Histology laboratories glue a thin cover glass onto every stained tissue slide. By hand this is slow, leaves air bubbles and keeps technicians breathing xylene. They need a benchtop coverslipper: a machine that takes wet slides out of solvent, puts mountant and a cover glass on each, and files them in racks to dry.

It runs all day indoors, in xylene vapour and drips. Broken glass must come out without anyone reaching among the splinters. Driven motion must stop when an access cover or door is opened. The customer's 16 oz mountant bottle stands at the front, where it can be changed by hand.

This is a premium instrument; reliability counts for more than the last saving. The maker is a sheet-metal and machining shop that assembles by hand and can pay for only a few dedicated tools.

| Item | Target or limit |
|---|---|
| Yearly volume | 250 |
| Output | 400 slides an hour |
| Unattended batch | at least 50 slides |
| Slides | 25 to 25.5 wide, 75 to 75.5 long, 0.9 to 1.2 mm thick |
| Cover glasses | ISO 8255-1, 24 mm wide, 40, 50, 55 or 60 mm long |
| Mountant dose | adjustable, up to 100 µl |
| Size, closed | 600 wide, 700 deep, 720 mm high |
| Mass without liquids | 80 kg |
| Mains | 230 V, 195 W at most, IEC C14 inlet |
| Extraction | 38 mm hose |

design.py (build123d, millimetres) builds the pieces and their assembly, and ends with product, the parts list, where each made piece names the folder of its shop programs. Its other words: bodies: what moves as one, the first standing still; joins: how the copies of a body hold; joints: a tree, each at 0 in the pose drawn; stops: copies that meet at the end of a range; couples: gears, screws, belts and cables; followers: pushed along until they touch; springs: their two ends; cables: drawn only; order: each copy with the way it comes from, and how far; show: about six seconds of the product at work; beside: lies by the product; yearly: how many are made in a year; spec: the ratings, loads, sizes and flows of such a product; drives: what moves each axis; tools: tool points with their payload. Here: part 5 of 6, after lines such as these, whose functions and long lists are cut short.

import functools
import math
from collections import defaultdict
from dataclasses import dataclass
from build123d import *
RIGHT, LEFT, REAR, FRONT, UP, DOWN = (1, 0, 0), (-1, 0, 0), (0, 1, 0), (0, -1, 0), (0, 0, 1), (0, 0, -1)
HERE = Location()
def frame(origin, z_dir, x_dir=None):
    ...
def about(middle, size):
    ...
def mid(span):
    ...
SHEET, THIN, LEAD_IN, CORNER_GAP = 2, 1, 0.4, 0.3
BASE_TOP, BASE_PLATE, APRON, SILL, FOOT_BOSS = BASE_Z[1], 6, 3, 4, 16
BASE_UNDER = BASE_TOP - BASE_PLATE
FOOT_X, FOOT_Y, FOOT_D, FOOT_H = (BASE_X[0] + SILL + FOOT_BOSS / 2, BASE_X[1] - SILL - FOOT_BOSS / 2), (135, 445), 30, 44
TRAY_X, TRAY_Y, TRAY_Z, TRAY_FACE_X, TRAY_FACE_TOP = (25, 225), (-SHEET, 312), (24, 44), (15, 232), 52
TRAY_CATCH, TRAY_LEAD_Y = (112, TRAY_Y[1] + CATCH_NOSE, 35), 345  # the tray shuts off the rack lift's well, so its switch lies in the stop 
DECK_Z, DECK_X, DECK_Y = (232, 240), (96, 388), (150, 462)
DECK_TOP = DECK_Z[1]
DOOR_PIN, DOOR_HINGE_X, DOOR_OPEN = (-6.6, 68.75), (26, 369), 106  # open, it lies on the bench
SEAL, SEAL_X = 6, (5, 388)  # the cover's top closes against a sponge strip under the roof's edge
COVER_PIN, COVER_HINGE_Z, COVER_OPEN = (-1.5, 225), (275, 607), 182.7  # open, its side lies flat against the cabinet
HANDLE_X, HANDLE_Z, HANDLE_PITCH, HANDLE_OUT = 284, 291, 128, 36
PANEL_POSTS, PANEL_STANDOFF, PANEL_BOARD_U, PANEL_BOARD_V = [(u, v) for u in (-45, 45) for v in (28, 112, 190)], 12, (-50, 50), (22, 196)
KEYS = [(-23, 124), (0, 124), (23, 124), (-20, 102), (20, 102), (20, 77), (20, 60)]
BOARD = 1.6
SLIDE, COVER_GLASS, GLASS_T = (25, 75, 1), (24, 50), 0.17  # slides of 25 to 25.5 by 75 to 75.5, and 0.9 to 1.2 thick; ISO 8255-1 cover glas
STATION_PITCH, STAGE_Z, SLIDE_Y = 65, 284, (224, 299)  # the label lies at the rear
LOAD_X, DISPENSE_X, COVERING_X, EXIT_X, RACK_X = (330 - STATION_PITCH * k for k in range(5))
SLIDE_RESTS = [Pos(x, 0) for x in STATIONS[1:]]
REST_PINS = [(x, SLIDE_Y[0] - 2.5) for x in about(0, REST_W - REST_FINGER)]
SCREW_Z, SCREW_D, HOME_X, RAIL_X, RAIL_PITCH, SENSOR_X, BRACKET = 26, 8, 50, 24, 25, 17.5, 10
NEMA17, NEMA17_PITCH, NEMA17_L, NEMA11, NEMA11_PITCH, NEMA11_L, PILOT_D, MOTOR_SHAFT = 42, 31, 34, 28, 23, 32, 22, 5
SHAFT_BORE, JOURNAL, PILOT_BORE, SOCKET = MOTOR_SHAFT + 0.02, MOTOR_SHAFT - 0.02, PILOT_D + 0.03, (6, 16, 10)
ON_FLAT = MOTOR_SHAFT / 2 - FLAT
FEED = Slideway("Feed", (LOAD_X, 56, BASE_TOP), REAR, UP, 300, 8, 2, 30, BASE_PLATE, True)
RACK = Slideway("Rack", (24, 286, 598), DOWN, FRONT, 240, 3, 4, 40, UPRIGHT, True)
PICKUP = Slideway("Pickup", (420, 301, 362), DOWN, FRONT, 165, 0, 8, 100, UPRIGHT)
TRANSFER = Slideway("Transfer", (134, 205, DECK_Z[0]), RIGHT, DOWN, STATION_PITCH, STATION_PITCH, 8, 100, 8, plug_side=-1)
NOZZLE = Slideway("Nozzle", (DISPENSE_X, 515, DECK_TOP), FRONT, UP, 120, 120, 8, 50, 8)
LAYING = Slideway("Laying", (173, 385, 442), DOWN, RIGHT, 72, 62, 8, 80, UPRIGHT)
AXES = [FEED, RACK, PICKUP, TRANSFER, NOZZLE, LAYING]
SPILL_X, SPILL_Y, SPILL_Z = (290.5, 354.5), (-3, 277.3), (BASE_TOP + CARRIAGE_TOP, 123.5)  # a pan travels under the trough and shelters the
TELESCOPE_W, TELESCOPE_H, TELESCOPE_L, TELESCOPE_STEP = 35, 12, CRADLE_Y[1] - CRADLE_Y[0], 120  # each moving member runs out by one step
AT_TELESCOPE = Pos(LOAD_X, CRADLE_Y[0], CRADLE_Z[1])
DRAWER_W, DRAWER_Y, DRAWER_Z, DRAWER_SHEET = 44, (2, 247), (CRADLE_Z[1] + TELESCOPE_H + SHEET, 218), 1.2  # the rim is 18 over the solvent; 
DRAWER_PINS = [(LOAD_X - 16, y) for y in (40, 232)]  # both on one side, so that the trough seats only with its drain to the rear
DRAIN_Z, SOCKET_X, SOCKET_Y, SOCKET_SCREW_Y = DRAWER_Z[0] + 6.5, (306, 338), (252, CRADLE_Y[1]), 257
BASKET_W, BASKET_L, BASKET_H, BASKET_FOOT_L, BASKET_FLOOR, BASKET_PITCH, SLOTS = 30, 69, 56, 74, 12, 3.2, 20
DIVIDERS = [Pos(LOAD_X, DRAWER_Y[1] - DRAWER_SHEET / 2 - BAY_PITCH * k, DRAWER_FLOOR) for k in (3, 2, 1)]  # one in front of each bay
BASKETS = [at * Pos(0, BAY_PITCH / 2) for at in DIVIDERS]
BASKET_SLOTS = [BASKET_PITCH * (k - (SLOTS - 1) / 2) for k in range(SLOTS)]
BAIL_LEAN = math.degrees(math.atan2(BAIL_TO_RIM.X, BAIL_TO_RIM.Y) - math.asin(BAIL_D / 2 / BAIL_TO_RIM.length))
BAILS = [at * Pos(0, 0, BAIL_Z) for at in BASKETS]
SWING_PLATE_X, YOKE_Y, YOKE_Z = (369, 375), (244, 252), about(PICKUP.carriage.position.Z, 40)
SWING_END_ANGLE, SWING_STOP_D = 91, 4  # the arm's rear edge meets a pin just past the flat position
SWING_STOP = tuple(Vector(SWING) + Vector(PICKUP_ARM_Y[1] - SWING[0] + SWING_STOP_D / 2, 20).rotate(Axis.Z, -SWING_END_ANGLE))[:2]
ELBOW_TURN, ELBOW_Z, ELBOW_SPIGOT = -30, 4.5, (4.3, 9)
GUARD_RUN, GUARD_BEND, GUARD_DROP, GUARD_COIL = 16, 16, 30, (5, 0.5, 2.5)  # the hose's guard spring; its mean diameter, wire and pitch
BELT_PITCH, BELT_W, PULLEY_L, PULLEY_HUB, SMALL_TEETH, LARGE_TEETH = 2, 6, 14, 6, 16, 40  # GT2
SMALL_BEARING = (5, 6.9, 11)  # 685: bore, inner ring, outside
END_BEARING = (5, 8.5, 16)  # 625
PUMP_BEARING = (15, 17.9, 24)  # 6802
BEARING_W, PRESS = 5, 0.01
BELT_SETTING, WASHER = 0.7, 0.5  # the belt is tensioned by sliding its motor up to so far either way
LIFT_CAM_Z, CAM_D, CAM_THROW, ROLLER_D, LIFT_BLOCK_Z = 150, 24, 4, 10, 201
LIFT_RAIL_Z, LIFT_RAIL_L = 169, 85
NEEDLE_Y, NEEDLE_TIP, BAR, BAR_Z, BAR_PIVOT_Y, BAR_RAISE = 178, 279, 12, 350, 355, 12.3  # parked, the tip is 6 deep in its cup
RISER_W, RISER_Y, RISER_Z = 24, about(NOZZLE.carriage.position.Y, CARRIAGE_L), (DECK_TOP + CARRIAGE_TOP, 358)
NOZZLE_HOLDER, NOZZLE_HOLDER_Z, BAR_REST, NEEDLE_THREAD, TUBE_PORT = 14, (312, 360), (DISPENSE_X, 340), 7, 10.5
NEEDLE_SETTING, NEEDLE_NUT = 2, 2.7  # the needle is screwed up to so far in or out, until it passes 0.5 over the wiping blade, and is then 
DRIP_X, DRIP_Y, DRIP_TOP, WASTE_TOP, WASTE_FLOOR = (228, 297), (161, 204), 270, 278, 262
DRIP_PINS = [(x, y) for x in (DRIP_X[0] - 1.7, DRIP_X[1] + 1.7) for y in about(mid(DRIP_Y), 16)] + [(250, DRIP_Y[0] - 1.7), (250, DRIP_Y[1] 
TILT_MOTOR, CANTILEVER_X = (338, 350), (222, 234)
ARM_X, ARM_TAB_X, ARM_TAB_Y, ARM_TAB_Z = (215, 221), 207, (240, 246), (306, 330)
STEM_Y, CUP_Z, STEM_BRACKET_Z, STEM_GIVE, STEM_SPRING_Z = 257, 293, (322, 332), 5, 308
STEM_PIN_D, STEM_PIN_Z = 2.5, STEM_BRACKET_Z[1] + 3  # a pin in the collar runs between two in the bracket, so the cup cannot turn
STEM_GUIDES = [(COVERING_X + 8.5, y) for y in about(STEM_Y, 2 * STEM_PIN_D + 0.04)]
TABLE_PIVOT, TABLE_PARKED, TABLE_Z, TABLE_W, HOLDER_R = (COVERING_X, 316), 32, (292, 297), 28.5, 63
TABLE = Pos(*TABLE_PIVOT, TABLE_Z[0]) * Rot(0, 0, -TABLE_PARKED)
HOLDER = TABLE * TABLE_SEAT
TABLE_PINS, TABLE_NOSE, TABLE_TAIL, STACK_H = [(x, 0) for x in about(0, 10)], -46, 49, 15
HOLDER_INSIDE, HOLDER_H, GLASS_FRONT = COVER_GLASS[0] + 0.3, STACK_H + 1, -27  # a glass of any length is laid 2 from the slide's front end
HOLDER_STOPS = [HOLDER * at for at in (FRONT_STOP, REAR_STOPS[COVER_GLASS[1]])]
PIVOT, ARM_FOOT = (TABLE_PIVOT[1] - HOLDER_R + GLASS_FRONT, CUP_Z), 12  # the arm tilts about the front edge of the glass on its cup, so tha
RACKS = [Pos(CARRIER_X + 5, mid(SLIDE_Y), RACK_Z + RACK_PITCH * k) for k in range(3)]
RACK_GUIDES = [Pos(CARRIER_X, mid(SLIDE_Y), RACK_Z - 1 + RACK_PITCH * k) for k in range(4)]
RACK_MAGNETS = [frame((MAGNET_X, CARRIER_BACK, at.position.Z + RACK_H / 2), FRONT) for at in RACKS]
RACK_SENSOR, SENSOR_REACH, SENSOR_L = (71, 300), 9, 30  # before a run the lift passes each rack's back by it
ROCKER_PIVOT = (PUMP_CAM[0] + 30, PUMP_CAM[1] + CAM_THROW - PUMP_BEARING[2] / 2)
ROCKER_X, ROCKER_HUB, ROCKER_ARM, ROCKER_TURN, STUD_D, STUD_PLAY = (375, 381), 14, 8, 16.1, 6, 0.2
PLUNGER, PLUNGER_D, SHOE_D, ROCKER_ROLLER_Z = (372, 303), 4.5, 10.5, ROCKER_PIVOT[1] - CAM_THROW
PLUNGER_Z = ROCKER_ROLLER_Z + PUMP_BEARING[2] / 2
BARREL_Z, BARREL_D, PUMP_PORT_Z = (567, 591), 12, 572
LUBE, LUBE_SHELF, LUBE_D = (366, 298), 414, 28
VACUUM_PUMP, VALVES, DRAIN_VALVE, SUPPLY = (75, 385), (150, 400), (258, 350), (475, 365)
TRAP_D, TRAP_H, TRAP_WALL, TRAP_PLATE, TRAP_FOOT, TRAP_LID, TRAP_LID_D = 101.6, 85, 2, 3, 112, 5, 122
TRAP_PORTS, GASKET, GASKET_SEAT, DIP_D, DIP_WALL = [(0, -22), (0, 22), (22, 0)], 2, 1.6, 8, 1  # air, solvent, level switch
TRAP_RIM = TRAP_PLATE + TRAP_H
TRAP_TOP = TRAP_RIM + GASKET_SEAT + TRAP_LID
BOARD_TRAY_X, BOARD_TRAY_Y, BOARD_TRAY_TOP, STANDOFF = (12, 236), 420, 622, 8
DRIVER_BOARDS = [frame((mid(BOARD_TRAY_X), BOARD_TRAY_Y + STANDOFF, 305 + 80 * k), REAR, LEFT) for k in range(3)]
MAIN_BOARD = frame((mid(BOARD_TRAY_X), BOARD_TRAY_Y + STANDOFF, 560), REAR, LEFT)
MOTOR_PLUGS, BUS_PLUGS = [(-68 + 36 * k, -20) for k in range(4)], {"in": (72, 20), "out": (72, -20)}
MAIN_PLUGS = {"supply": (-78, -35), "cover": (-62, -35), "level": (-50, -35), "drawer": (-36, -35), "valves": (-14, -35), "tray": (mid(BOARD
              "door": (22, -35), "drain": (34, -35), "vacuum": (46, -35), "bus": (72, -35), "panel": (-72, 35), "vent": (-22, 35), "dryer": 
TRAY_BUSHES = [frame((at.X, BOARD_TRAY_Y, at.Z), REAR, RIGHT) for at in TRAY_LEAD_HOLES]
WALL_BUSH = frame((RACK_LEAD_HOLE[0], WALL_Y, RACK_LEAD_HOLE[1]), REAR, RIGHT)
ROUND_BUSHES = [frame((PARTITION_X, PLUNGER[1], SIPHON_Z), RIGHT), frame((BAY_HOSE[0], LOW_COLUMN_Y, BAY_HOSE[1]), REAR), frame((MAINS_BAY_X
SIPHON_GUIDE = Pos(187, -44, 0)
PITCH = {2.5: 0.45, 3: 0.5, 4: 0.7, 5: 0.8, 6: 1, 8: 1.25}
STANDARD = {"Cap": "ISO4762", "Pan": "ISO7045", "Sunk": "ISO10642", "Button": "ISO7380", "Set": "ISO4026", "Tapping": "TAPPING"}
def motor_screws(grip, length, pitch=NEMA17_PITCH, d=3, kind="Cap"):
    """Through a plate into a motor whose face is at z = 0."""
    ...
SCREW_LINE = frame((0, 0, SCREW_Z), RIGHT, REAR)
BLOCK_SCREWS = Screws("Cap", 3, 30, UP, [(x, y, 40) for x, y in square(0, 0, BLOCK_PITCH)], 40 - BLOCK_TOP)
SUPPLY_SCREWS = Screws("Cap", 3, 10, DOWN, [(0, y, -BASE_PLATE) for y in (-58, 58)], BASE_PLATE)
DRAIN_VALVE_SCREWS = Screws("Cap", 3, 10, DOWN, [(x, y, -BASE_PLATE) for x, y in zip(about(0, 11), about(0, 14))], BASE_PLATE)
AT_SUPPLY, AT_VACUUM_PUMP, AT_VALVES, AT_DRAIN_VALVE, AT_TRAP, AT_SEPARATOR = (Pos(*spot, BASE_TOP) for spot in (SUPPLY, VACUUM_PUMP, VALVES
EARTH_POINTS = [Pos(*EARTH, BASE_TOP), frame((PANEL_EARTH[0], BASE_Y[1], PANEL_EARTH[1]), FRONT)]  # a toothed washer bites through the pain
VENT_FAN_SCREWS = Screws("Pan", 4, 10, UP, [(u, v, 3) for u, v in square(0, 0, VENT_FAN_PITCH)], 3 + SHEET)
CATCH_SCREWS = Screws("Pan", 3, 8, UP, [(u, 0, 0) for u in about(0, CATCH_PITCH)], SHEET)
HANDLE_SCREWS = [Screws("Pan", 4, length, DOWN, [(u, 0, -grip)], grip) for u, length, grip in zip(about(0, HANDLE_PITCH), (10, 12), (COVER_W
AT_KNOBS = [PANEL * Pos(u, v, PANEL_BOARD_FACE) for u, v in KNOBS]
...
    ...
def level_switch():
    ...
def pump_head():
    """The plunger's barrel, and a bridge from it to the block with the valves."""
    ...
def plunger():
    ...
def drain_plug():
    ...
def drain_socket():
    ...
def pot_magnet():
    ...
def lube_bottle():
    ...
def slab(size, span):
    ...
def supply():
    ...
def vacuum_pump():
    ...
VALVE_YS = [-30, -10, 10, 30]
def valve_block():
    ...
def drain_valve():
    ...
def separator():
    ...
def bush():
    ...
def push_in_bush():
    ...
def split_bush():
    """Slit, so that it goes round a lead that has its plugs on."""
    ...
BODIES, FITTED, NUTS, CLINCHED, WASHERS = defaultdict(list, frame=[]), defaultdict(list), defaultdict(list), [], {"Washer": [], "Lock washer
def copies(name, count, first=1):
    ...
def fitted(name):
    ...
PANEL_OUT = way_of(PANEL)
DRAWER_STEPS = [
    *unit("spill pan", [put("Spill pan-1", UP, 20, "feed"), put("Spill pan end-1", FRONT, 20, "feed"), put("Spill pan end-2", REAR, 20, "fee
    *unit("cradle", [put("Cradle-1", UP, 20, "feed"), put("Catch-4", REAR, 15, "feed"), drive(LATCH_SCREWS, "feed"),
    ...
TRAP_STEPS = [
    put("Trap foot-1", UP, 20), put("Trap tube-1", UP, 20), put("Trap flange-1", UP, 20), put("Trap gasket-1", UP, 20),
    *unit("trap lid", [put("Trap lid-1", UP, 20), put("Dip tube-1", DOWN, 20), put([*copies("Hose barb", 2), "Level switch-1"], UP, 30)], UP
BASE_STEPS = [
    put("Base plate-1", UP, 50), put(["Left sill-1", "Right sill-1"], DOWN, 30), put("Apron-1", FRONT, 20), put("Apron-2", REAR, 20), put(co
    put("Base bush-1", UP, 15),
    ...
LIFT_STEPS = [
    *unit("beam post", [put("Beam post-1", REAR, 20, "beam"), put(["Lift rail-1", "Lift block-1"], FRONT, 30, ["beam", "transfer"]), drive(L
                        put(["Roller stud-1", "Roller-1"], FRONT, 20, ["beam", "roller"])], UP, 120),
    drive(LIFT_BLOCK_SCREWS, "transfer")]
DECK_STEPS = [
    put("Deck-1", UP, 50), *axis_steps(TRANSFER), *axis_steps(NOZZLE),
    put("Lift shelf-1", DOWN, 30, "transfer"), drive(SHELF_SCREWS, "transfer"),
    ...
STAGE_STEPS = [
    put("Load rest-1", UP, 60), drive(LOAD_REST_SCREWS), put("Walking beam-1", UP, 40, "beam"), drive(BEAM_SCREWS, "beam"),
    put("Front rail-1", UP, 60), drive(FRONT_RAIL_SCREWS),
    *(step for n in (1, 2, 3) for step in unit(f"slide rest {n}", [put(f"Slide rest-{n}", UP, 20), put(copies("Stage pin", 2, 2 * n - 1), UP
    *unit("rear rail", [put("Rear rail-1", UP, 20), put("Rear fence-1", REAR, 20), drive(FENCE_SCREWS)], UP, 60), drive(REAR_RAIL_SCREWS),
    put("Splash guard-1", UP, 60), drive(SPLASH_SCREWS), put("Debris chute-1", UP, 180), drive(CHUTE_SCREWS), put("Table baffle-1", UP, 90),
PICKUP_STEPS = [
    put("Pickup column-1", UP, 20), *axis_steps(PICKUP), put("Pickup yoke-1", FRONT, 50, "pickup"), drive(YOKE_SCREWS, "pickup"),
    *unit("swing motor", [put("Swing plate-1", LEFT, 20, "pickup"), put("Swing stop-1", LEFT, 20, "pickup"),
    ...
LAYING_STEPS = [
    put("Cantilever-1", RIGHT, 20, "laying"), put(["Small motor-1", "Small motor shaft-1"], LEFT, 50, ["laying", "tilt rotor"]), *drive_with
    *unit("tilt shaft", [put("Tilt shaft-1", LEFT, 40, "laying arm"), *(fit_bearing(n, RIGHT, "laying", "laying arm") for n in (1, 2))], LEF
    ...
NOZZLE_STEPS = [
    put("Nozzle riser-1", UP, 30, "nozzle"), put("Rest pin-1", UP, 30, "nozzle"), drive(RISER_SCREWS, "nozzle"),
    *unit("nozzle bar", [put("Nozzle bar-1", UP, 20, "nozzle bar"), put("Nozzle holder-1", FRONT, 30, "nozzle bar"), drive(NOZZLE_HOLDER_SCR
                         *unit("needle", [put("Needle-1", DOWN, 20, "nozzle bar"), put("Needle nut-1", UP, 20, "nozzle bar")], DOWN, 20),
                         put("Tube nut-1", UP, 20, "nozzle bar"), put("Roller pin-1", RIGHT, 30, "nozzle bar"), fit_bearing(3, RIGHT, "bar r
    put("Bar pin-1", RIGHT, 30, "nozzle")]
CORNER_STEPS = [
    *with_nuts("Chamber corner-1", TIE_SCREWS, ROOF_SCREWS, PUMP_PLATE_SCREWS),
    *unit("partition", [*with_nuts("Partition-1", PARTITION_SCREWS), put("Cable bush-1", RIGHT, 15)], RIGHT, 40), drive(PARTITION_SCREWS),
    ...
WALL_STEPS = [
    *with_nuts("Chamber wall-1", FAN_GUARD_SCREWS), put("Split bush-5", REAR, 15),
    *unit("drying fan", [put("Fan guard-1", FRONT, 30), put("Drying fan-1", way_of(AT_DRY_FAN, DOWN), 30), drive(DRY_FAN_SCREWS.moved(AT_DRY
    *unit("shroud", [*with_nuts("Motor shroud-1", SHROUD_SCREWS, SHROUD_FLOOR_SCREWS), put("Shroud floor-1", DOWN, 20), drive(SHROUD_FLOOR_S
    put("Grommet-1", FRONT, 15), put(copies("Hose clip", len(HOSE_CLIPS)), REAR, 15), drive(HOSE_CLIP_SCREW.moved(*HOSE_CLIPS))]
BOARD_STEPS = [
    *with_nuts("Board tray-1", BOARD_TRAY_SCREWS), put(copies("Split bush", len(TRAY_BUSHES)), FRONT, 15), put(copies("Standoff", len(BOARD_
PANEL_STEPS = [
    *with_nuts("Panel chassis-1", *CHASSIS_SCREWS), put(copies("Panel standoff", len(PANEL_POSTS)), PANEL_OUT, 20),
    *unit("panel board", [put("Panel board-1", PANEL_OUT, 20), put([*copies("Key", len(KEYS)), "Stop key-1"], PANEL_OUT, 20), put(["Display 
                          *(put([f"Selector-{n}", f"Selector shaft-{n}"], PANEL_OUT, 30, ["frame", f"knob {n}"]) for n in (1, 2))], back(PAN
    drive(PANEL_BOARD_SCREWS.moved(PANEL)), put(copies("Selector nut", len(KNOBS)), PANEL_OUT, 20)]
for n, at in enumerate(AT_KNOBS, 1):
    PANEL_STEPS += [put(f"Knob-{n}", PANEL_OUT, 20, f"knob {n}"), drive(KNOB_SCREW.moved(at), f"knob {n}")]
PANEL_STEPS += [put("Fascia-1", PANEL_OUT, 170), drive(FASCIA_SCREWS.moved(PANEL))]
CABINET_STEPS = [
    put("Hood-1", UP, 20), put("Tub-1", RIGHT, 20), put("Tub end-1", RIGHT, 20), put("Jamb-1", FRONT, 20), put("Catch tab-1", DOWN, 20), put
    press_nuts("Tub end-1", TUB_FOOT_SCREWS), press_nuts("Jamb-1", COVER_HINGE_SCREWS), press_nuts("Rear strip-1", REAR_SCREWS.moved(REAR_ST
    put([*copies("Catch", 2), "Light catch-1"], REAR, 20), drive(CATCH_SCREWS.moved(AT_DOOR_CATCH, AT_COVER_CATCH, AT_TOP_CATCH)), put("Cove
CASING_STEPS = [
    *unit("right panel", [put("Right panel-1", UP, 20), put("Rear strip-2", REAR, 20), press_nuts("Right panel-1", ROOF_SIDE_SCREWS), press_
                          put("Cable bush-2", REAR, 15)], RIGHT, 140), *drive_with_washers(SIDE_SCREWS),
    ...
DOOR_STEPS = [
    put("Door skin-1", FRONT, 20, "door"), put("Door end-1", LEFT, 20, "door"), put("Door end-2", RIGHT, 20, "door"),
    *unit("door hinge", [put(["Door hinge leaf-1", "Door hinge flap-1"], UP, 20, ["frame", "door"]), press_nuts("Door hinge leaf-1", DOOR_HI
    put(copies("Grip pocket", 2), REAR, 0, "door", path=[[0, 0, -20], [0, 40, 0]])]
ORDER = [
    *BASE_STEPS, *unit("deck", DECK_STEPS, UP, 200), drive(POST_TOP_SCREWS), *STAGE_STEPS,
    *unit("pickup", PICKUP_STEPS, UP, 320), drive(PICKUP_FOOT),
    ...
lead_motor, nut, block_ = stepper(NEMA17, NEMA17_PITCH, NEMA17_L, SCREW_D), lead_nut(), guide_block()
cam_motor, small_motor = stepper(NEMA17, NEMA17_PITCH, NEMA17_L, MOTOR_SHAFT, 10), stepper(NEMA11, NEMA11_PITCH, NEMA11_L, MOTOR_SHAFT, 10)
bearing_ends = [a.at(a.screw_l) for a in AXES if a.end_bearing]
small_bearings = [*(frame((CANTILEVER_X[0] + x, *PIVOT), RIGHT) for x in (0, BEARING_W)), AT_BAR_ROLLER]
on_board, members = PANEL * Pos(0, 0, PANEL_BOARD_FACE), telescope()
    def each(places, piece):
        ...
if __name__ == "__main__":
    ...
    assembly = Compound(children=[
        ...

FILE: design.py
        *each([at * SCREW_LINE for at in bearing_ends], ring(*END_BEARING[:2], BEARING_W)),  # End bearing inner
        *each([at * SCREW_LINE for at in bearing_ends], ring(END_BEARING[1] + 0.05, END_BEARING[2], BEARING_W)),  # End bearing outer
        FEED.motor * lead_motor,  # Feed motor-1
        FEED.at() * SCREW_LINE * lead_screw(FEED),  # Feed lead screw-1
        FEED.carriage * nut,  # Feed nut-1
        FEED.at(RAIL_X) * axis_rail(FEED),  # Feed rail-1
        FEED.carriage * block_,  # Feed block-1
        RACK.motor * lead_motor,  # Rack motor-1
        RACK.at() * SCREW_LINE * lead_screw(RACK),  # Rack lead screw-1
        RACK.carriage * nut,  # Rack nut-1
        RACK.at(RAIL_X) * axis_rail(RACK),  # Rack rail-1
        RACK.carriage * block_,  # Rack block-1
        PICKUP.motor * lead_motor,  # Pickup motor-1
        PICKUP.at() * SCREW_LINE * lead_screw(PICKUP),  # Pickup lead screw-1
        PICKUP.carriage * nut,  # Pickup nut-1
        PICKUP.at(RAIL_X) * axis_rail(PICKUP),  # Pickup rail-1
        PICKUP.carriage * block_,  # Pickup block-1
        TRANSFER.motor * lead_motor,  # Transfer motor-1
        TRANSFER.at() * SCREW_LINE * lead_screw(TRANSFER),  # Transfer lead screw-1
        TRANSFER.carriage * nut,  # Transfer nut-1
        TRANSFER.at(RAIL_X) * axis_rail(TRANSFER),  # Transfer rail-1
        TRANSFER.carriage * block_,  # Transfer block-1
        NOZZLE.motor * lead_motor,  # Nozzle motor-1
        NOZZLE.at() * SCREW_LINE * lead_screw(NOZZLE),  # Nozzle lead screw-1
        NOZZLE.carriage * nut,  # Nozzle nut-1
        NOZZLE.at(RAIL_X) * axis_rail(NOZZLE),  # Nozzle rail-1
        NOZZLE.carriage * block_,  # Nozzle block-1
        LAYING.motor * lead_motor,  # Laying motor-1
        LAYING.at() * SCREW_LINE * lead_screw(LAYING),  # Laying lead screw-1
        LAYING.carriage * nut,  # Laying nut-1
        LAYING.at(RAIL_X) * axis_rail(LAYING),  # Laying rail-1
        LAYING.carriage * block_,  # Laying block-1
        *each(CAM_MOTORS, cam_motor),  # Cam motor
        *each(CAM_SHAFTS, shaft(18)),  # Cam motor shaft
        AT_LIFT_MOTOR * CAM_ON_MOTOR * make_eccentric(),  # Eccentric-1
        AT_TILT_MOTOR * small_motor,  # Small motor-1
        AT_TILT_MOTOR * Rot(0, 0, 180) * shaft(24),  # Small motor shaft-1
        TILT_PULLEYS[0] * pulley(SMALL_TEETH),  # Small pulley-1
        TILT_PULLEYS[1] * pulley(LARGE_TEETH),  # Large pulley-1
        HERE * belt(*TILT_PULLEYS, (SMALL_TEETH, LARGE_TEETH)),  # Tilt belt-1
        *each(small_bearings, ring(*SMALL_BEARING[:2], BEARING_W)),  # Small bearing inner
        *each(small_bearings, ring(SMALL_BEARING[1] + 0.05, SMALL_BEARING[2], BEARING_W)),  # Small bearing outer
        HERE * make_spill_pan(),  # Spill pan-1
        *each([Pos(0, SPILL_Y[0]), Pos(0, SPILL_Y[1] - THIN)], make_spill_pan_end()),  # Spill pan end
        HERE * make_cradle(),  # Cradle-1
        AT_TELESCOPE * members[0],  # Drawer slide outer-1
        AT_TELESCOPE * members[1],  # Drawer slide middle-1
        AT_TELESCOPE * members[2],  # Drawer slide inner-1
        HERE * make_drawer_pull(),  # Drawer pull-1
        HERE * make_drawer_trough(),  # Drawer trough-1
        *each([Pos(x, 0) for x in about(LOAD_X, DRAWER_W - DRAWER_SHEET)], make_drawer_side()),  # Drawer side
        *each(DIVIDERS, make_drawer_divider()),  # Drawer divider
        *each([Pos(x, y, DRAWER_Z[0] - 4) for x, y in DRAWER_PINS], pin(4, 4)),  # Drawer pin
        AT_DRAIN * drain_plug(),  # Drain plug-1
        HERE * drain_socket(),  # Drain socket-1
        *each(BASKETS, make_basket()),  # Basket
        *each([at * Rot(0, -BAIL_LEAN, 0) for at in BAILS], make_bail()),  # Bail
        *each([BASKETS[0] * Pos(0, y, BASKET_FLOOR) for y in BASKET_SLOTS], slab((SLIDE[0], SLIDE[2]), (0, SLIDE[1]))),  # Slide
        HERE * make_pickup_yoke(),  # Pickup yoke-1
        HERE * make_swing_plate(),  # Swing plate-1
        frame((SWING_PLATE_X[1], *SWING_STOP), LEFT) * pin(SWING_STOP_D, 12),  # Swing stop-1
        HERE * make_pickup_arm(),  # Pickup arm-1
        HERE * make_counterweight(),  # Counterweight-1
        AT_STUB * make_pickup_stub(),  # Pickup stub-1
        HERE * make_pickup_head(),  # Pickup head-1
        AT_PICKUP_CUP * pickup_cup(),  # Pickup cup-1
        AT_ELBOW * elbow(),  # Elbow-1
        AT_ELBOW * guard_spring(),  # Guard spring-1
        HERE * make_front_rail(),  # Front rail-1
        *each(SLIDE_RESTS, make_slide_rest()),  # Slide rest
        HERE * make_load_rest(),  # Load rest-1
        HERE * make_rear_rail(),  # Rear rail-1
        HERE * make_rear_fence(),  # Rear fence-1
        HERE * make_splash_guard(),  # Splash guard-1
        HERE * make_debris_chute(),  # Debris chute-1
        *each([at * Pos(x, y, STAGE_Z - 6) for at in SLIDE_RESTS for x, y in REST_PINS], pin(2.5, 8)),  # Stage pin
        HERE * make_lift_shelf(),  # Lift shelf-1
        HERE * make_lift_plate(),  # Lift plate-1
        AT_LIFT_RAIL * rail(LIFT_RAIL_L, LIFT_RAIL_HOLES),  # Lift rail-1
        AT_LIFT_BLOCK * block_,  # Lift block-1
        HERE * make_beam_post(),  # Beam post-1
        AT_ROLLER * roller_stud(),  # Roller stud-1
        AT_ROLLER * Pos(0, 0, 0.55) * ring(4.05, ROLLER_D, 6.4),  # Roller-1
        HERE * make_walking_beam(),  # Walking beam-1

        HERE * make_nozzle_riser(),  # Nozzle riser-1
        HERE * make_nozzle_bar(),  # Nozzle bar-1
        frame((DISPENSE_X - RISER_W / 2, BAR_PIVOT_Y, BAR_Z), RIGHT) * pin(4, RISER_W),  # Bar pin-1
        Pos(*BAR_REST, BAR_Z - BAR / 2 - 10) * pin(4, 10),  # Rest pin-1
        HERE * make_nozzle_holder(),  # Nozzle holder-1
        AT_NEEDLE * needle(),  # Needle-1
        AT_NEEDLE * Pos(0, 0, -NEEDLE_NUT) * hex_nut(5, 9.2, NEEDLE_NUT),  # Needle nut-1
        AT_TUBE_NUT * tube_nut(),  # Tube nut-1
        AT_BAR_ROLLER * Pos(0, 0, BEARING_W - 30) * pin(5, 30),  # Roller pin-1
        HERE * make_nozzle_ramp(),  # Nozzle ramp-1
        HERE * make_drip_tray(),  # Drip tray-1
        *each([Pos(DRIP_X[0], 0), Pos(DRIP_X[1] - THIN, 0)], make_drip_tray_end()),  # Drip tray end
        *each([Pos(x, y, DECK_Z[0] + 2) for x, y in DRIP_PINS], pin(3, 12)),  # Tray pin
        HERE * make_waste_tray(),  # Waste tray-1
        Pos(DISPENSE_X, NEEDLE_Y, DECK_TOP + 3) * make_solvent_cup(),  # Solvent cup-1
        HERE * make_cantilever(),  # Cantilever-1
        HERE * make_belt_guard(),  # Belt guard-1
        frame((ARM_X[0], *PIVOT), RIGHT, UP) * make_tilt_shaft(),  # Tilt shaft-1
        HERE * make_laying_arm(),  # Laying arm-1
        HERE * make_stem_bracket(),  # Stem bracket-1
        AT_STEM * make_stem(),  # Stem-1
        AT_STEM * Pos(0, 0, STEM_SPRING_Z - CUP_Z) * make_stem_spring(),  # Stem spring-1
        AT_STEM * Pos(0, 0, STEM_BRACKET_Z[1] - CUP_Z) * make_stem_collar(),  # Stem collar-1
        AT_STEM * laying_cup(),  # Laying cup-1
        frame((COVERING_X + 2.7, STEM_Y, STEM_PIN_Z), RIGHT) * pin(STEM_PIN_D, 8),  # Stem pin-1
        *each([Pos(x, y, STEM_BRACKET_Z[1] - 3.5) for x, y in STEM_GUIDES], pin(STEM_PIN_D, 14)),  # Stem guide pin
        AT_NIPPLE * ring(4.5, 7, 8),  # Hose end-1
        AT_NIPPLE * Pos(0, 0, 1) * hose_clamp(),  # Hose clamp-1
        TABLE * make_holder_spindle(),  # Holder spindle-1
        *each([TABLE * Pos(x, y, -4) for x, y in TABLE_PINS], pin(2.5, 8)),  # Table pin
        HERE * make_spindle_sleeve(),  # Spindle sleeve-1
        TABLE * make_holder_table(),  # Holder table-1
        *each(HOLDER_STOPS, make_holder_stop()),  # Holder stop
        HOLDER * Pos(0, GLASS_FRONT + COVER_GLASS[1] / 2) * slab(COVER_GLASS, (0, STACK_H)),  # Cover glasses-1
        HERE * make_table_baffle(),  # Table baffle-1
        HERE * make_rack_carrier(),  # Rack carrier-1
        *each(RACK_MAGNETS, pot_magnet()),  # Rack magnet
        *each(RACK_GUIDES, make_rack_guide()),  # Rack guide
        *each(RACKS, make_rack_comb()),  # Rack comb
        *each(RACKS, make_rack_back()),  # Rack back
        *each(RACKS, make_rack_runner()),  # Rack runner
        *each(RACKS, make_rack_handle()),  # Rack handle
        HERE * make_pump_plate(),  # Pump plate-1
        AT_PUMP_MOTOR * CAM_ON_MOTOR * make_pump_eccentric(),  # Pump eccentric-1
        *each([AT_PUMP_BEARING, AT_ROCKER_ROLLER], ring(*PUMP_BEARING[:2], BEARING_W)),  # Pump bearing inner
        *each([AT_PUMP_BEARING, AT_ROCKER_ROLLER], ring(PUMP_BEARING[1] + 0.05, PUMP_BEARING[2], BEARING_W)),  # Pump bearing outer
        *each(AT_PUMP_STUDS, make_pump_stud()),  # Pump stud
        HERE * make_pump_rocker(),  # Pump rocker-1
        HERE * pump_head(),  # Pump head-1
        Pos(*PLUNGER, PLUNGER_Z + 4) * plunger(),  # Plunger-1
        Pos(*PLUNGER, PLUNGER_Z) * make_plunger_shoe(),  # Plunger shoe-1
        Pos(*PLUNGER, PLUNGER_Z + 3) * make_plunger_spring(),  # Plunger spring-1
        HERE * make_pump_guard(),  # Pump guard-1
        HERE * make_bottle_bracket(),  # Bottle bracket-1
        Pos(*LUBE, LUBE_SHELF) * make_bottle_cup(),  # Bottle cup-1
        Pos(*LUBE, LUBE_SHELF + 5) * lube_bottle(),  # Lubricant bottle-1
        AT_VACUUM_PUMP * vacuum_pump(),  # Vacuum pump-1
        AT_VALVES * valve_block(),  # Valve block-1
        AT_DRAIN_VALVE * drain_valve(),  # Drain valve-1
        AT_SEPARATOR * separator(),  # Separator-1
        AT_TRAP * make_trap_foot(),  # Trap foot-1
        AT_TRAP * make_trap_tube(),  # Trap tube-1
        AT_TRAP * make_trap_flange(),  # Trap flange-1
        AT_TRAP * Pos(0, 0, TRAP_RIM) * ring(96, TRAP_D, GASKET),  # Trap gasket-1
        AT_TRAP * make_trap_lid(),  # Trap lid-1
        *each([AT_TRAP * Pos(x, y, TRAP_TOP) for x, y in TRAP_PORTS[:2]], barb()),  # Hose barb
        AT_TRAP * Pos(*TRAP_PORTS[1]) * make_dip_tube(),  # Dip tube-1
        AT_TRAP * Pos(*TRAP_PORTS[2], TRAP_TOP) * level_switch(),  # Level switch-1
        AT_SUPPLY * supply(),  # Power supply-1
        EARTH_POINTS[1] * Pos(0, 0, -SHEET) * revolved([(0, 0), (4, 0), (4, 9.5), (3.1, 10), (0, 10)]),  # Earth stud-1
        *each(WASHERS["Lock washer"], ring(4.3, 8, WASHER)),  # Lock washer
        *each([at * Pos(0, 0, WASHER) for at in EARTH_POINTS], ring(4.3, 9, 1)),  # Earth lug
        EARTH_POINTS[1] * Pos(0, 0, WASHER + 1) * hex_nut(4, 8.1, 3.2),  # Earth nut-1
        *each([*TRAY_BUSHES, WALL_BUSH], split_bush()),  # Split bush
        *each(ROUND_BUSHES, bush()),  # Cable bush
        Pos(TRAY_CATCH[0], TRAY_LEAD_Y, BASE_UNDER) * push_in_bush(),  # Base bush-1
        HERE * make_board_tray(),  # Board tray-1
        *each([at * Pos(0, 0, -STANDOFF) for at in BOARD_POSTS], ring(3, 4.2, STANDOFF)),  # Standoff
        MAIN_BOARD * make_main_board(),  # Main board-1
        *each(DRIVER_BOARDS, make_driver_board()),  # Driver board
        SIPHON_GUIDE * make_siphon_guide(),  # Siphon guide-1
        *each(WASHERS["Washer"], ring(2.7, 6, WASHER)),  # Washer
        *each(NUTS[3], clinch_nut(3)),  # Clinch nut M3
        *each(NUTS[4], clinch_nut(4)),  # Clinch nut M4
        *fitted("Button screw M4x8"),  # Button screw M4x8
        *fitted("Cap screw M2.5x14"),  # Cap screw M2.5x14
        *fitted("Cap screw M3x8"),  # Cap screw M3x8
        *fitted("Cap screw M3x10"),  # Cap screw M3x10
        *fitted("Cap screw M3x12"),  # Cap screw M3x12
        *fitted("Cap screw M3x14"),  # Cap screw M3x14
        *fitted("Cap screw M3x16"),  # Cap screw M3x16
        *fitted("Cap screw M3x30"),  # Cap screw M3x30
        *fitted("Cap screw M4x8"),  # Cap screw M4x8
        *fitted("Cap screw M4x10"),  # Cap screw M4x10
        *fitted("Cap screw M4x12"),  # Cap screw M4x12
        *fitted("Cap screw M4x16"),  # Cap screw M4x16
        *fitted("Cap screw M4x20"),  # Cap screw M4x20
        *fitted("Cap screw M4x45"),  # Cap screw M4x45
        *fitted("Cap screw M4x50"),  # Cap screw M4x50
        *fitted("Cap screw M5x16"),  # Cap screw M5x16
        *fitted("Cap screw M6x16"),  # Cap screw M6x16
        *fitted("Pan screw M3x5"),  # Pan screw M3x5
        *fitted("Pan screw M3x6"),  # Pan screw M3x6
        *fitted("Pan screw M3x8"),  # Pan screw M3x8
        *fitted("Pan screw M3x10"),  # Pan screw M3x10
        *fitted("Pan screw M3x12"),  # Pan screw M3x12
        *fitted("Pan screw M4x8"),  # Pan screw M4x8
        *fitted("Pan screw M4x10"),  # Pan screw M4x10
        *fitted("Pan screw M4x12"),  # Pan screw M4x12
        *fitted("Set screw M3x3"),  # Set screw M3x3
        *fitted("Set screw M3x4"),  # Set screw M3x4
        *fitted("Sunk screw M3x6"),  # Sunk screw M3x6
        *fitted("Sunk screw M3x8"),  # Sunk screw M3x8
        *fitted("Sunk screw M3x10"),  # Sunk screw M3x10
        *fitted("Sunk screw M3x12"),  # Sunk screw M3x12
        *fitted("Sunk screw M4x10"),  # Sunk screw M4x10
        *fitted("Sunk screw M4x12"),  # Sunk screw M4x12
        *fitted("Sunk screw M4x16"),  # Sunk screw M4x16
        *fitted("Sunk screw M4x20"),  # Sunk screw M4x20
        *fitted("Sunk screw M6x20"),  # Sunk screw M6x20
        *fitted("Tapping screw 2.9x9.5"),  # Tapping screw 2.9x9.5
    ])

# ======== Pieces
IVORY, GREY, BLACK, ALU, STEEL = "#dedbcb paint", "#c9c9c4 paint", "#26262a paint", "aluminium", "stainless steel"
S235, DC01, A6061, A5052, SS304, SS303, POM = "mild steel S235", "steel DC01", "aluminium 6061-T6", "aluminium 5052-H32", "stainless steel 304", "stainless steel 303", "acetal (POM)"
MADE = [
    (S235, BLACK, ["Base plate", "Left sill", "Right sill", "Apron", "Foot boss", "Deck", "Cradle"]),
    (S235, "zinc steel", ["Post", "Counterweight"]),
    (DC01, IVORY, ["Tub", "Tub end", "Hood", "Jamb", "Catch tab", "Rear strip", "Right panel", "Rear panel", "Rear housing", "Housing end", "Door skin", "Door end"]),
    (DC01, GREY, ["Chamber wall", "Chamber corner", "Partition", "Fan guard"]),
    (DC01, "#ecebe6 paint", ["Panel chassis"]),
    (DC01, BLACK, ["Debris tray", "Debris chute", "Table baffle", "Motor shroud", "Shroud floor", "Pump guard", "Bottle bracket"]),
    ("galvanised steel DX51D", "zinc steel", ["Tray rail", "Tray bracket", "Board tray", "Cover strike", "Handle strike", "Rack carrier", "Mains cover"]),
    (SS304, STEEL, ["Drawer trough", "Drawer side", "Drawer divider", "Spill pan", "Spill pan end", "Bail", "Rear fence", "Drip tray", "Drip tray end", "Belt guard",
                    "Trap tube", "Trap foot", "Trap flange", "Trap lid", "Dip tube", "Siphon guide", "Pump plate"]),
    ("stainless steel 430", STEEL, ["Rack back", "Drawer pull"]),
    (SS303, STEEL, ["Pickup stub", "Tilt shaft", "Stem", "Stem collar", "Bottle cup", "Eccentric", "Pump eccentric", "Pump stud"]),
    ("phosphor bronze", "bronze", ["Pump rocker"]),
    ("brass C360", "brass", ["Plunger shoe", "Knob"]),
    (SS304, STEEL, ["Stem spring", "Plunger spring"]),
    (A6061, ALU, ["Motor bracket", "Bearing bracket", "Carriage", "Pickup yoke", "Swing plate", "Pickup arm", "Pickup head", "Lift shelf", "Lift plate", "Beam post", "Nozzle bar", "Nozzle holder",
                  "Laying arm", "Stem bracket", "Holder spindle", "Holder table", "Holder stop", "Slide rest", "Rack guide", "Rack runner", "Rack handle"]),
    (A6061, "#2b2b2e anodised aluminium", ["Rack column", "Laying pillar", "Pickup column", "Front rail", "Rear rail", "Nozzle riser", "Nozzle ramp", "Cantilever"]),
    (A5052, ALU, ["Rack comb"]),
    (A5052, "#2b2b2e anodised aluminium", ["Walking beam", "Load rest", "Splash guard"]),
    (POM, "white plastic", ["Waste tray", "Solvent cup"]),
    ("PA12", "#dedbcb plastic", ["Grip pocket", "Exhaust spigot"]),
    (POM, "black plastic", ["Basket", "Spindle sleeve"]),
    ("PA12 V0", "#dedbcb plastic", ["Fascia"]),
    ("acrylic", "#b9b2c6 clear", ["Cover"]),
    ("FR4", "green plastic", ["Main board", "Driver board", "Panel board"])]
PIECES = {name: {"folder": name.lower().replace(" ", "_"), "material": material, "finish": finish} for material, finish, names in MADE for name in names}


def buy(what, parts, material="steel", finish="zinc steel", **more):
    """parts: each piece of the unit with its grams."""
    for name, grams in parts.items():
        PIECES[name] = {"bought": what, "material": material, "finish": finish, "grams": grams, **more}


def thread(male, d, span, pitch=None):
    return [{"male": male, "d": d, "pitch": pitch or PITCH[d], "from": [0, 0, span[0]], "to": [0, 0, span[1]]}]


def stud(d, length):
    return thread(True, d, (0, -length))


NEMA17_THREADS, NEMA11_THREADS = motor_screws(0, 5).threads(5), motor_screws(0, 5, NEMA11_PITCH, 2.5).threads(5)
BLOCK_THREADS = BLOCK_SCREWS.threads(4)
for a in AXES:
    motor = f"NEMA 17 stepper motor 24 V 1.2 A 0.28 N m with lead screw Tr8x{a.lead} x {a.screw_l} and flanged nut"
    buy(motor, {f"{a.name} motor": 190}, finish="blackened steel", threads=NEMA17_THREADS)
    buy(motor, {f"{a.name} lead screw": round(45 + 0.31 * a.screw_l)}, finish=STEEL)
    buy(motor, {f"{a.name} nut": 13}, "bronze", "brass")
    buy(f"ball guide MGN12H, rail {a.rail_l} long", {f"{a.name} rail": round(0.65 * a.rail_l)}, finish=STEEL)
    buy(f"ball guide MGN12H, rail {a.rail_l} long", {f"{a.name} block": 54}, finish=STEEL, threads=BLOCK_THREADS)
buy(f"ball guide MGN12H with light clearance, rail {LIFT_RAIL_L} long", {"Lift rail": 55, "Lift block": 54}, finish=STEEL)
buy("NEMA 17 stepper motor 24 V 1.2 A 0.28 N m with index sensor, D-shaft", {"Cam motor": 244, "Cam motor shaft": 6}, finish="blackened steel")
buy("NEMA 11 stepper motor 24 V 0.7 A 0.07 N m with index sensor, D-shaft 5 x 24", {"Small motor": 113, "Small motor shaft": 7}, finish="blackened steel")
buy("slotted optical sensor 5 V, 5 mm slot, with plug", {"Home sensor": 4}, "PBT", "black plastic")
buy(f"GT2 timing pulley, {SMALL_TEETH} teeth, bore 5", {"Small pulley": 4}, "aluminium", ALU)
buy(f"GT2 timing pulley, {LARGE_TEETH} teeth, bore 5", {"Large pulley": 13}, "aluminium", ALU)
buy("GT2 timing belt 6 x 308", {"Tilt belt": 3}, "rubber CR", "black rubber")
buy("cam follower CF3, roller 10 x 7", {"Roller stud": 1.1, "Roller": 3}, finish=STEEL)
buy("levelling foot M8, disc 30", {"Foot": 55})
buy("piano hinge, steel, 343 long", {"Door hinge leaf": 95, "Door hinge flap": 90}, finish=IVORY)
buy("cranked piano hinge, stainless, 332 long", {"Cover hinge leaf": 90, "Cover hinge flap": 95}, "stainless steel", STEEL)
buy("magnetic catch 20 N with reed switch 24 V", {"Catch": 12}, "PA6", "white plastic", threads=CATCH_SCREWS.threads(8))
buy("magnetic catch 4 N", {"Light catch": 8}, "PA6", "white plastic", threads=CATCH_SCREWS.threads(8))
buy(f"bow handle, stainless, {HANDLE_PITCH} centres, M4", {"Handle": 130}, "stainless steel", STEEL, threads=[t for screws in HANDLE_SCREWS for t in screws.threads(9)])
buy("key switch 5 V, 6 x 6, with oblong polyamide cap", {"Key": 1}, "PA12", "#b9bab6 plastic")
buy("emergency stop key: latching two-pole changeover push switch 24 V, wired normally closed, with polyamide cap", {"Stop key": 2}, "PA12", "#55504e plastic")
buy("LCD module 20 x 4, 5 V, with backlight", {"Display frame": 30}, "PBT", "#55565a plastic")
buy("LCD module 20 x 4, 5 V, with backlight", {"Display glass": 9}, "glass", "#93c09c plastic")
buy("rotary switch 5 V, 4 positions, with detent, bush M7x0.75 and D-shaft", {"Selector": 5, "Selector shaft": 2.5})
buy("panel nut M7x0.75", {"Selector nut": 0.8}, threads=thread(False, SELECTOR_BUSH, (0, SELECTOR_NUT), 0.75))
buy("inductive sensor M8x1, 24 V, NPN, range 2.5", {"Rack sensor": 9}, "stainless steel", STEEL, threads=thread(True, 8, (0, SENSOR_L), 1))
buy("countersunk pot magnet 10 x 4.5, 13 N", {"Rack magnet": 2})
buy(f"telescopic ball slide {TELESCOPE_W} x {TELESCOPE_H} x {TELESCOPE_L}, stainless, three members, with end stops",
    {"Drawer slide outer": 130, "Drawer slide middle": 110, "Drawer slide inner": 70}, "stainless steel", STEEL)
buy("fan 24 V 1 W, 40 x 10, with threaded inserts", {"Drying fan": 15}, "PBT", "black plastic", threads=DRY_FAN_SCREWS.threads(10))
buy("fan 24 V 3 W, 60 x 25, with tacho and threaded inserts", {"Ventilation fan": 60}, "PBT", "black plastic", threads=VENT_FAN_SCREWS.threads(25))
buy("IEC C14 inlet 250 V with fuse T2.5 A and line filter", {"Mains inlet": 70}, "PA6 V0", "black plastic")
buy("enclosed power supply 115/230 V to 24 V 6.5 A 150 W", {"Power supply": 480}, "aluminium", ALU, threads=SUPPLY_SCREWS.threads(5))
buy("ring terminal M4, protective earth", {"Earth lug": 0.4}, "copper", "tin")
buy("diaphragm vacuum pump 24 V 12 W, FKM diaphragm, on rubber mounts", {"Vacuum pump": 420}, "aluminium", "black plastic")
buy("valve block with three 3/2 and one normally open 2/2 solenoid valve, 24 V 2 W, and two vacuum switches", {"Valve block": 330}, "aluminium", ALU)
buy("2/2 solenoid isolation valve 24 V 3 W, normally closed, tight both ways to 1 bar, FFKM diaphragm, barbs for 4 mm tube", {"Drain valve": 60}, "PPS", "black plastic", threads=DRAIN_VALVE_SCREWS.threads(6))
buy("hose barb M5 for 4 mm tube, with sealing ring", {"Hose barb": 3}, "stainless steel", STEEL, threads=stud(5, TRAP_LID))
buy("self-closing coupling plug 4 mm with strainer, weld-on", {"Drain plug": 1.7}, "stainless steel 304", STEEL)
buy("self-closing blind-mate coupling socket 4 mm, FKM seal", {"Drain socket": 38}, "stainless steel", STEEL, threads=DRAIN_SCREWS.threads(8))
buy("level switch 5 V, M5, with sealing ring", {"Level switch": 6}, "stainless steel", STEEL, threads=stud(5, TRAP_LID))
buy("liquid separator for vacuum, with glass bowl, float shut-off and bracket", {"Separator": 110}, "stainless steel", STEEL)
buy(f"flat gasket 96 x {TRAP_D} x {GASKET}, FKM", {"Trap gasket": 3}, "rubber FKM", "black rubber")
buy("dispensing needle M5 with long thread, bore 1.3", {"Needle": 3.5}, "stainless steel", STEEL, threads=thread(True, 5, about(0, 2 * NEEDLE_THREAD)))
buy("sealing lock nut M5 with PTFE ring", {"Needle nut": 0.7}, "stainless steel", STEEL, threads=thread(False, 5, (0, NEEDLE_NUT)))
buy("tube nut M8 with ferrule, for 4 mm tube, 30 bar", {"Tube nut": 5}, "stainless steel", STEEL, threads=stud(8, 6.5))
buy("guard spring for 4 mm tube, stainless", {"Guard spring": 0.9}, "stainless steel", STEEL)
buy("spring band hose clamp, 7 mm", {"Hose clamp": 0.5})
buy("vacuum hose 7 x 4, FKM: its end on the nipple", {"Hose end": 0.3}, "rubber FKM", "black rubber")
buy("suction cup 10 mm, FKM, on an M3 stud", {"Pickup cup": 1}, "stainless steel", "black rubber", threads=stud(3, 3))
buy("suction cup 10 mm, FKM, push-on", {"Laying cup": 0.4}, "rubber FKM", "black rubber")
buy("swivel elbow M3 for 4 mm tube", {"Elbow": 2}, "stainless steel", STEEL, threads=stud(3, 3))
buy("ceramic plunger pump head, 4.5 mm, with check valves, 3 bar relief valve and self-flushing rinse chamber", {"Pump head": 240}, "stainless steel", STEEL)
buy("ceramic plunger pump head, 4.5 mm, with check valves, 3 bar relief valve and self-flushing rinse chamber", {"Plunger": 5}, "zirconia ceramic", "white plastic")
buy("bottle 25 ml with cap", {"Lubricant bottle": 20}, "HDPE", "#e8eaf0 plastic")
buy(f"self-adhesive sponge strip {SEAL} x {SEAL}, {SEAL_X[1] - SEAL_X[0]} long", {"Cover seal": 4}, "rubber NBR", "black rubber")
buy("oval grommet 20 x 10", {"Grommet": 1}, "rubber NBR", "black rubber")
buy("grommet for a 10 mm hole", {"Cable bush": 0.5}, "rubber NBR", "black rubber")
buy("push-in cable bush for a 10 mm hole", {"Base bush": 0.8}, "rubber NBR", "black rubber")
buy("slit oval grommet 24 x 10", {"Split bush": 1}, "rubber NBR", "black rubber")
buy("toothed lock washer M4, DIN 6798", {"Lock washer": 0.14})
buy("hose clip with M3 insert", {"Hose clip": 2}, "PA6", "white plastic", threads=HOSE_CLIP_SCREW.threads(7))
buy("weld stud 4 x 4, stainless", {"Drawer pin": 0.4}, "stainless steel 304", STEEL)
buy("microscope slide 25 x 75 x 1", {"Slide": 4.7}, "glass", "clear", prop=True)
buy("100 cover glasses 24 x 50", {"Cover glasses": 45}, "glass", "clear", prop=True)
for name, threads in {"Lift block": BLOCK_THREADS, "Cam motor": NEMA17_THREADS, "Small motor": NEMA11_THREADS, "Roller stud": stud(3, 5.5), "Pump head": PUMP_HEAD_SCREWS.threads(8),
                      "Foot": thread(True, 8, (11, FOOT_H)), "Selector": thread(True, SELECTOR_BUSH, (PANEL_STANDOFF - SHEET, PANEL_STANDOFF + SELECTOR_NUT), 0.75),
                      "Drawer slide outer": TELESCOPE_SCREWS.threads(3.2), "Drawer slide inner": PULL_SCREWS.threads(5),
                      **dict.fromkeys(("Small pulley", "Large pulley"), [{"male": False, "d": 3, "pitch": PITCH[3], "from": [-7, 0, PULLEY_HUB / 2], "to": [-ON_FLAT, 0, PULLEY_HUB / 2]}])}.items():
    PIECES[name]["threads"] = threads
for name, standard in {"Foot nut": "ISO4032 M8", "Sensor nut": "ISO4035 M8x1", "Earth stud": "STUD M4x10", "Earth nut": "ISO4032 M4", "Washer": "ISO7089 M2.5", "Clinch nut M3": "CLINCH M3", "Clinch nut M4": "CLINCH M4",
                       "End bearing inner": "BEARING 625", "End bearing outer": "BEARING 625", "Small bearing inner": "BEARING 685", "Small bearing outer": "BEARING 685",
                       "Pump bearing inner": "BEARING 6802", "Pump bearing outer": "BEARING 6802", "Swing stop": f"ISO2338 {SWING_STOP_D}x12",
                       "Stage pin": "ISO2338 2.5x8", "Rest pin": "ISO2338 4x10", "Tray pin": "ISO2338 3x12", "Bar pin": f"ISO2338 4x{RISER_W}",
                       "Roller pin": "ISO2338 5x30", "Table pin": "ISO2338 2.5x8", "Stem pin": "ISO2338 2.5x8", "Stem guide pin": "ISO2338 2.5x14", "Mains switch": "SWITCH rocker",
                       "Standoff": f"STANDOFF M3x{STANDOFF}", "Panel standoff": f"STANDOFF M3x{PANEL_STANDOFF}"}.items():
    PIECES[name] = {"bought": standard}
for name in FITTED:
    kind, _, size = name.split()
    PIECES[name] = {"bought": f"{STANDARD[kind]} {size}", "finish": "blackened steel" if kind in ("Button", "Sunk") else STEEL}


# ======== Joins, joints and drives
def joins(kind, names, to):
    return [[name, to, kind] for name in ([names] if isinstance(names, str) else names)]


JOINS = [
    *joins("weld", ["Left sill-1", "Right sill-1", *copies("Apron", 2)], "Base plate-1"),  # MIG, in stitches from below
    *joins("weld", copies("Foot boss", 2), "Left sill-1"), *joins("weld", copies("Foot boss", 2, 3), "Right sill-1"),
    *joins("weld", ["Tub-1", "Jamb-1", "Catch tab-1", "Rear strip-1"], "Hood-1"), *joins("weld", "Tub end-1", "Tub-1"),  # TIG, ground flush outside
    *joins("weld", "Rear strip-2", "Right panel-1"), *joins("weld", copies("Housing end", 2), "Rear housing-1"),  # TIG, ground flush outside
    *joins("weld", ["Door end-1", "Door end-2", "Door hinge flap-1"], "Door skin-1"),  # TIG at the ends, spot welds at the hinge

    *joins("weld", [*copies("Drawer side", 2), *copies("Drawer divider", len(DIVIDERS)), *copies("Drawer pin", len(DRAWER_PINS)), "Drain plug-1"], "Drawer trough-1"),  # TIG, tight
    *joins("weld", copies("Spill pan end", 2), "Spill pan-1"),  # TIG, tight
    *joins("weld", ["Trap foot-1", "Trap flange-1"], "Trap tube-1"), *joins("weld", "Dip tube-1", "Trap lid-1"), *joins("weld", copies("Drip tray end", 2), "Drip tray-1"),  # TIG, tight
    *CLINCHED, *joins("press", "Earth stud-1", "Rear panel-1"),
    *joins("glue", "Grip pocket-1", "Door end-1"), *joins("glue", "Grip pocket-2", "Door end-2"), *joins("glue", "Cover strike-1", "Cover-1"), *joins("glue", "Cover seal-1", "Hood-1"),
    *joins("press", copies("Standoff", len(BOARD_POSTS)), "Board tray-1"), *joins("press", copies("Panel standoff", len(PANEL_POSTS)), "Panel chassis-1"),
    *(join for n in (1, 2, 3) for join in joins("press", copies("Stage pin", 2, 2 * n - 1), f"Slide rest-{n}")), *joins("press", copies("Tray pin", len(DRIP_PINS)), "Deck-1"),
    *joins("press", ["Bar pin-1", "Rest pin-1"], "Nozzle riser-1"), *joins("press", "Laying cup-1", "Stem-1"),
    *joins("press", "Hose end-1", "Stem collar-1"), *joins("clamp", "Hose clamp-1", "Hose end-1"),
    *joins("glue", "Stem collar-1", "Stem-1"), *joins("glue", "Plunger shoe-1", "Plunger-1"), *joins("glue", "Pump bearing inner-1", "Pump eccentric-1"),
    *joins("glue", "Pump bearing inner-2", "Pump rocker-1"),  # retaining compound
    *joins("glue", copies("Small bearing outer", 2), "Cantilever-1"), *joins("glue", copies("Small bearing inner", 2), "Tilt shaft-1"),  # sliding fits with retaining compound
    *joins("press", "Roller pin-1", "Nozzle bar-1"), *joins("press", "Small bearing inner-3", "Roller pin-1"), *joins("press", copies("Table pin", len(TABLE_PINS)), "Holder spindle-1"),  # the pins are m6
    *joins("press", "Stem pin-1", "Stem collar-1"), *joins("press", copies("Stem guide pin", 2), "Stem bracket-1"), *joins("press", "Guard spring-1", "Elbow-1"),
    *joins("press", "Swing stop-1", "Swing plate-1"),
    *([f"End bearing {part}-{n}", to, "press"] for n, a in enumerate(AXES[:2], 1) for part, to in (("outer", f"Bearing bracket-{n}"), ("inner", f"{a.name} lead screw-1"))),
    *joins("solder", [*copies("Key", len(KEYS)), "Stop key-1", "Display frame-1", *copies("Selector", 2)], "Panel board-1"),
    *joins("snap", "Mains switch-1", "Rear panel-1"), *joins("press", "Base bush-1", "Base plate-1"), *joins("snap", ["Grommet-1", "Split bush-5"], "Chamber wall-1"),
    *joins("snap", copies("Split bush", len(TRAY_BUSHES)), "Board tray-1"), *([f"Cable bush-{n}", sheet, "snap"] for n, sheet in enumerate(("Partition-1", "Right panel-1", "Mains cover-1"), 1)),
    *joins("rests", "Drawer trough-1", "Drawer pull-1"), *joins("rests", copies("Basket", 3), "Drawer trough-1"), *joins("rests", copies("Slide", SLOTS), "Basket-1"),
    *joins("rests", "Drip tray-1", "Deck-1"), *joins("rests", "Waste tray-1", "Drip tray-1"), *joins("rests", "Solvent cup-1", "Waste tray-1"),
    *joins("rests", "Cover glasses-1", "Holder table-1"), *joins("rests", "Lubricant bottle-1", "Bottle cup-1"),
    *([f"Rack back-{n}", f"Rack magnet-{n}", "magnet"] for n in (1, 2, 3))]  # the racks slide out forward by hand; that is no joint here


def joint(name, kind, on, at, axis, span=None, moves=None, **more):
    at = at.position if isinstance(at, Location) else Vector(at)
    return {"name": name, "type": kind, "on": on, "moves": moves or name, "at": list(at), "axis": list(axis), **({"range": list(span)} if span else {}), **more}


def motor_drive(name, case, rotor, rated, peak, speed):
    return {"joint": name, "by": [case, rotor], "rated": round(rated, 3), "peak": round(peak, 3), "speed": speed, "brake": False}


NEMA17_TORQUE, NEMA11_TORQUE = (0.15, 0.28), (0.05, 0.07)  # N m, at speed (900 rpm at most) and holding
SCREW_EFFICIENCY = {2: 0.22, 4: 0.35, 8: 0.5}
JOINTS, COUPLES, DRIVES = [], [], []
for a in AXES:
    name, line = a.name.lower(), a.at() * SCREW_LINE
    JOINTS += [joint(name, "slide", "frame", a.carriage, a.along, (-a.out, a.travel - a.out)), joint(f"{name} screw", "hinge", "frame", line, a.along)]
    COUPLES.append({"follows": f"{name} screw", "drive": name, "ratio": -360 / a.lead, "between": [f"{a.name} lead screw-1", f"{a.name} nut-1"], "unit": True})
    DRIVES.append(motor_drive(name, f"{a.name} motor-1", f"{a.name} lead screw-1", *(round(t * 2000 * math.pi / a.lead * SCREW_EFFICIENCY[a.lead]) for t in NEMA17_TORQUE), a.speed))
JOINTS += [
    joint("pickup head", "hinge", "pickup", AT_SWING_MOTOR, LEFT, (0, SWING_END_ANGLE)),
    joint("lift cam", "hinge", "transfer", AT_LIFT_MOTOR, REAR), joint("beam", "slide", "transfer", AT_LIFT_BLOCK, UP, (0, 2 * CAM_THROW)), joint("roller", "hinge", "beam", AT_ROLLER, REAR),
    joint("pump cam", "hinge", "frame", AT_PUMP_MOTOR, RIGHT), joint("pump roller", "hinge", "pump cam", AT_PUMP_BEARING, RIGHT),
    joint("rocker", "hinge", "frame", (mid(ROCKER_X), *ROCKER_PIVOT), RIGHT, (0, ROCKER_TURN)), joint("rocker roller", "hinge", "rocker", AT_ROCKER_ROLLER, RIGHT),
    joint("plunger", "slide", "frame", (*PLUNGER, BARREL_Z[0]), UP, (0, 2 * CAM_THROW)),
    joint("laying arm", "hinge", "laying", (CANTILEVER_X[0], *PIVOT), RIGHT, (-5, 30)), joint("tilt rotor", "hinge", "laying", AT_TILT_MOTOR, RIGHT),
    joint("stem", "slide", "laying arm", (COVERING_X, STEM_Y, mid(STEM_BRACKET_Z)), UP, (0, STEM_GIVE)),
    joint("table", "hinge", "frame", AT_TABLE_MOTOR, UP, (TABLE_PARKED - 60, TABLE_PARKED), after={"laying": -LAYING.out}),
    joint("nozzle bar", "hinge", "nozzle", (DISPENSE_X, BAR_PIVOT_Y, BAR_Z), LEFT, (0, BAR_RAISE)), joint("bar roller", "hinge", "nozzle bar", AT_BAR_ROLLER, RIGHT),
    joint("door", "hinge", "frame", (mid(DOOR_HINGE_X), *DOOR_PIN), RIGHT, (0, DOOR_OPEN), holds_by=["Catch-1", "Door skin-1"]),
    joint("cover", "hinge", "frame", (*COVER_PIN, mid(COVER_HINGE_Z)), DOWN, (0, COVER_OPEN), holds_by=["Catch-2", "Handle strike-1"]),
    joint("drawer runner", "slide", "feed", AT_TELESCOPE * Pos(0, TELESCOPE_L / 2, 5), FRONT, (0, TELESCOPE_STEP), after={"door": 90}),
    joint("drawer", "slide", "drawer runner", AT_TELESCOPE * Pos(0, TELESCOPE_L / 2, 8), FRONT, (0, TELESCOPE_STEP), after={"door": 90}),  # Catch-4 keeps it in
    *(joint(f"bail {n}", "hinge", "drawer", at, REAR, slack=True) for n, at in enumerate(BAILS, 1)),
    joint("debris tray", "slide", "frame", (mid(TRAY_X), 100, TRAY_Z[0]), FRONT, (0, 300), comes_out=True),
    *(joint(f"knob {n}", "hinge", "frame", at, PANEL_OUT, holds_by=[f"Selector-{n}", f"Selector shaft-{n}"]) for n, at in enumerate(AT_KNOBS, 1))]
COUPLES.append({"follows": "tilt rotor", "drive": "laying arm", "between": ["Small pulley-1", "Large pulley-1"], "belt": "Tilt belt-1"})
DRIVES += [
    motor_drive("laying arm", "Small motor-1", "Small motor shaft-1", *(0.95 * t * LARGE_TEETH / SMALL_TEETH for t in NEMA11_TORQUE), 40),
    *(motor_drive(name, f"Cam motor-{n}", f"Cam motor shaft-{n}", *NEMA17_TORQUE, speed) for n, (name, speed) in enumerate((("lift cam", 450), ("pump cam", 360), ("table", 90), ("pickup head", 180)), 1))]

# ======== Cables and hoses
# Where a cable belongs to a body it is tied to adhesive bases, which are left out
def to(x=None, y=None, z=None):
    return x, y, z


def spot(at, *offset):
    return tuple((at * Pos(*offset)).position)


def cable(d, finish, *legs, bend=None):
    """Each leg is (body, start, moves ...), clipped to that body with its corners rounded; between two legs the cable hangs free."""
    through = []
    for body, start, *moves in legs:
        points = [Vector(start)]
        for move in moves:
            points.append(Vector([old if new is None else new for old, new in zip(points[-1], move)]))
        ways = [(b - a).normalized() for a, b in zip(points, points[1:])]
        marks = [(points[0], ways[0])]
        for corner, before, after in zip(points[1:], ways, ways[1:]):
            radius, half = bend or 3.5 * d, math.radians(before.get_angle(after)) / 2
            marks += [(corner - before * radius * math.tan(half), before),
                      (corner + (after - before).normalized() * radius * (1 / math.cos(half) - 1), (before + after).normalized()),
                      (corner + after * radius * math.tan(half), after)]
        marks.append((points[-1], ways[-1]))
        through += [[body, list(p), list(way)] for (p, way), (last, _) in zip(marks, [(None, None), *marks]) if not last or (p - last).length > 0.3]
    return {"d": d, "finish": finish, "through": through}


def socket_of(motor, size=NEMA17, length=NEMA17_L):
    return spot(motor, (size + SOCKET[0]) / 2, 0, 1 - length + SOCKET[2] / 2)


def motor_lead(board, channel, lane, *moves, free=()):
    return cable(5, "grey plastic", ("frame", spot(DRIVER_BOARDS[board], *MOTOR_PLUGS[channel], BOARD + 2), to(y=lane), *moves), *free)


def main_lead(plug, d, lane, *moves, free=()):
    return cable(d, "black plastic", ("frame", spot(MAIN_BOARD, *MAIN_PLUGS[plug], BOARD + 2), to(y=lane), *moves), *free)


def sensor_lead(axis):
    side, socket = axis.plug_side, socket_of(axis.motor)
    return cable(2, "black plastic", ("frame", *(spot(axis.at(), x, side * y, z) for x, y, z in ((SENSOR_X, 6, 8), (SENSOR_X, 24, 8), (-8, 24, SCREW_Z))), socket))


def wire(colour, start, *moves):
    return cable(2.5, f"{colour} plastic", ("frame", start, *moves), bend=7.5)


def hose(*legs, d=4, bend=None):
    return cable(d, "#c5d0e6 plastic", *legs, bend=bend)


LANES, OVER_TRAY, LOOP_Z, MAINS_Y = (449.5, 455, 457, 460, 465), BOARD_TRAY_TOP + 4, 246, 412
FLOOR_Z, OVER_TRAP, FLOOR_LANES = BASE_TOP + 6, 200, (234, 240, 246, DRAIN_VALVE[0])
FEED_END, RACK_END, PICKUP_END, TRANSFER_END, NOZZLE_END, LAYING_END = (socket_of(a.motor) for a in AXES)
LIFT_END, PUMP_END, TABLE_END, SWING_END = map(socket_of, CAM_MOTORS)
TILT_END = socket_of(AT_TILT_MOTOR, NEMA11, NEMA11_L)
BUS_ENDS = [spot(MAIN_BOARD, *MAIN_PLUGS["bus"], BOARD + 2), *(spot(at, *BUS_PLUGS[way], BOARD + 2) for at in DRIVER_BOARDS[::-1] for way in ("in", "out"))]
VALVE_PORTS = [spot(AT_VALVES, 14, y, 24) for y in VALVE_YS]
BARBS = [spot(AT_TRAP, x, y, TRAP_TOP + 10) for x, y in TRAP_PORTS]
SEPARATOR_PORTS = [spot(AT_SEPARATOR, 0, y, 115) for y in about(0, 16)]
GUARD_PATH = [spot(AT_ELBOW, x, 0, ELBOW_Z - drop) for x, drop in ((ELBOW_SPIGOT[1] - 1, 0), (GUARD_RUN + GUARD_BEND, 0), (GUARD_RUN + GUARD_BEND, GUARD_BEND + GUARD_DROP))]
DRAIN_SPIGOT = (SOCKET_X[0] - 10, SOCKET_Y[1] - 6, DRAIN_Z)
TERMINAL = (to(x=SUPPLY[0] - 6), to(y=SUPPLY[1] + 65))
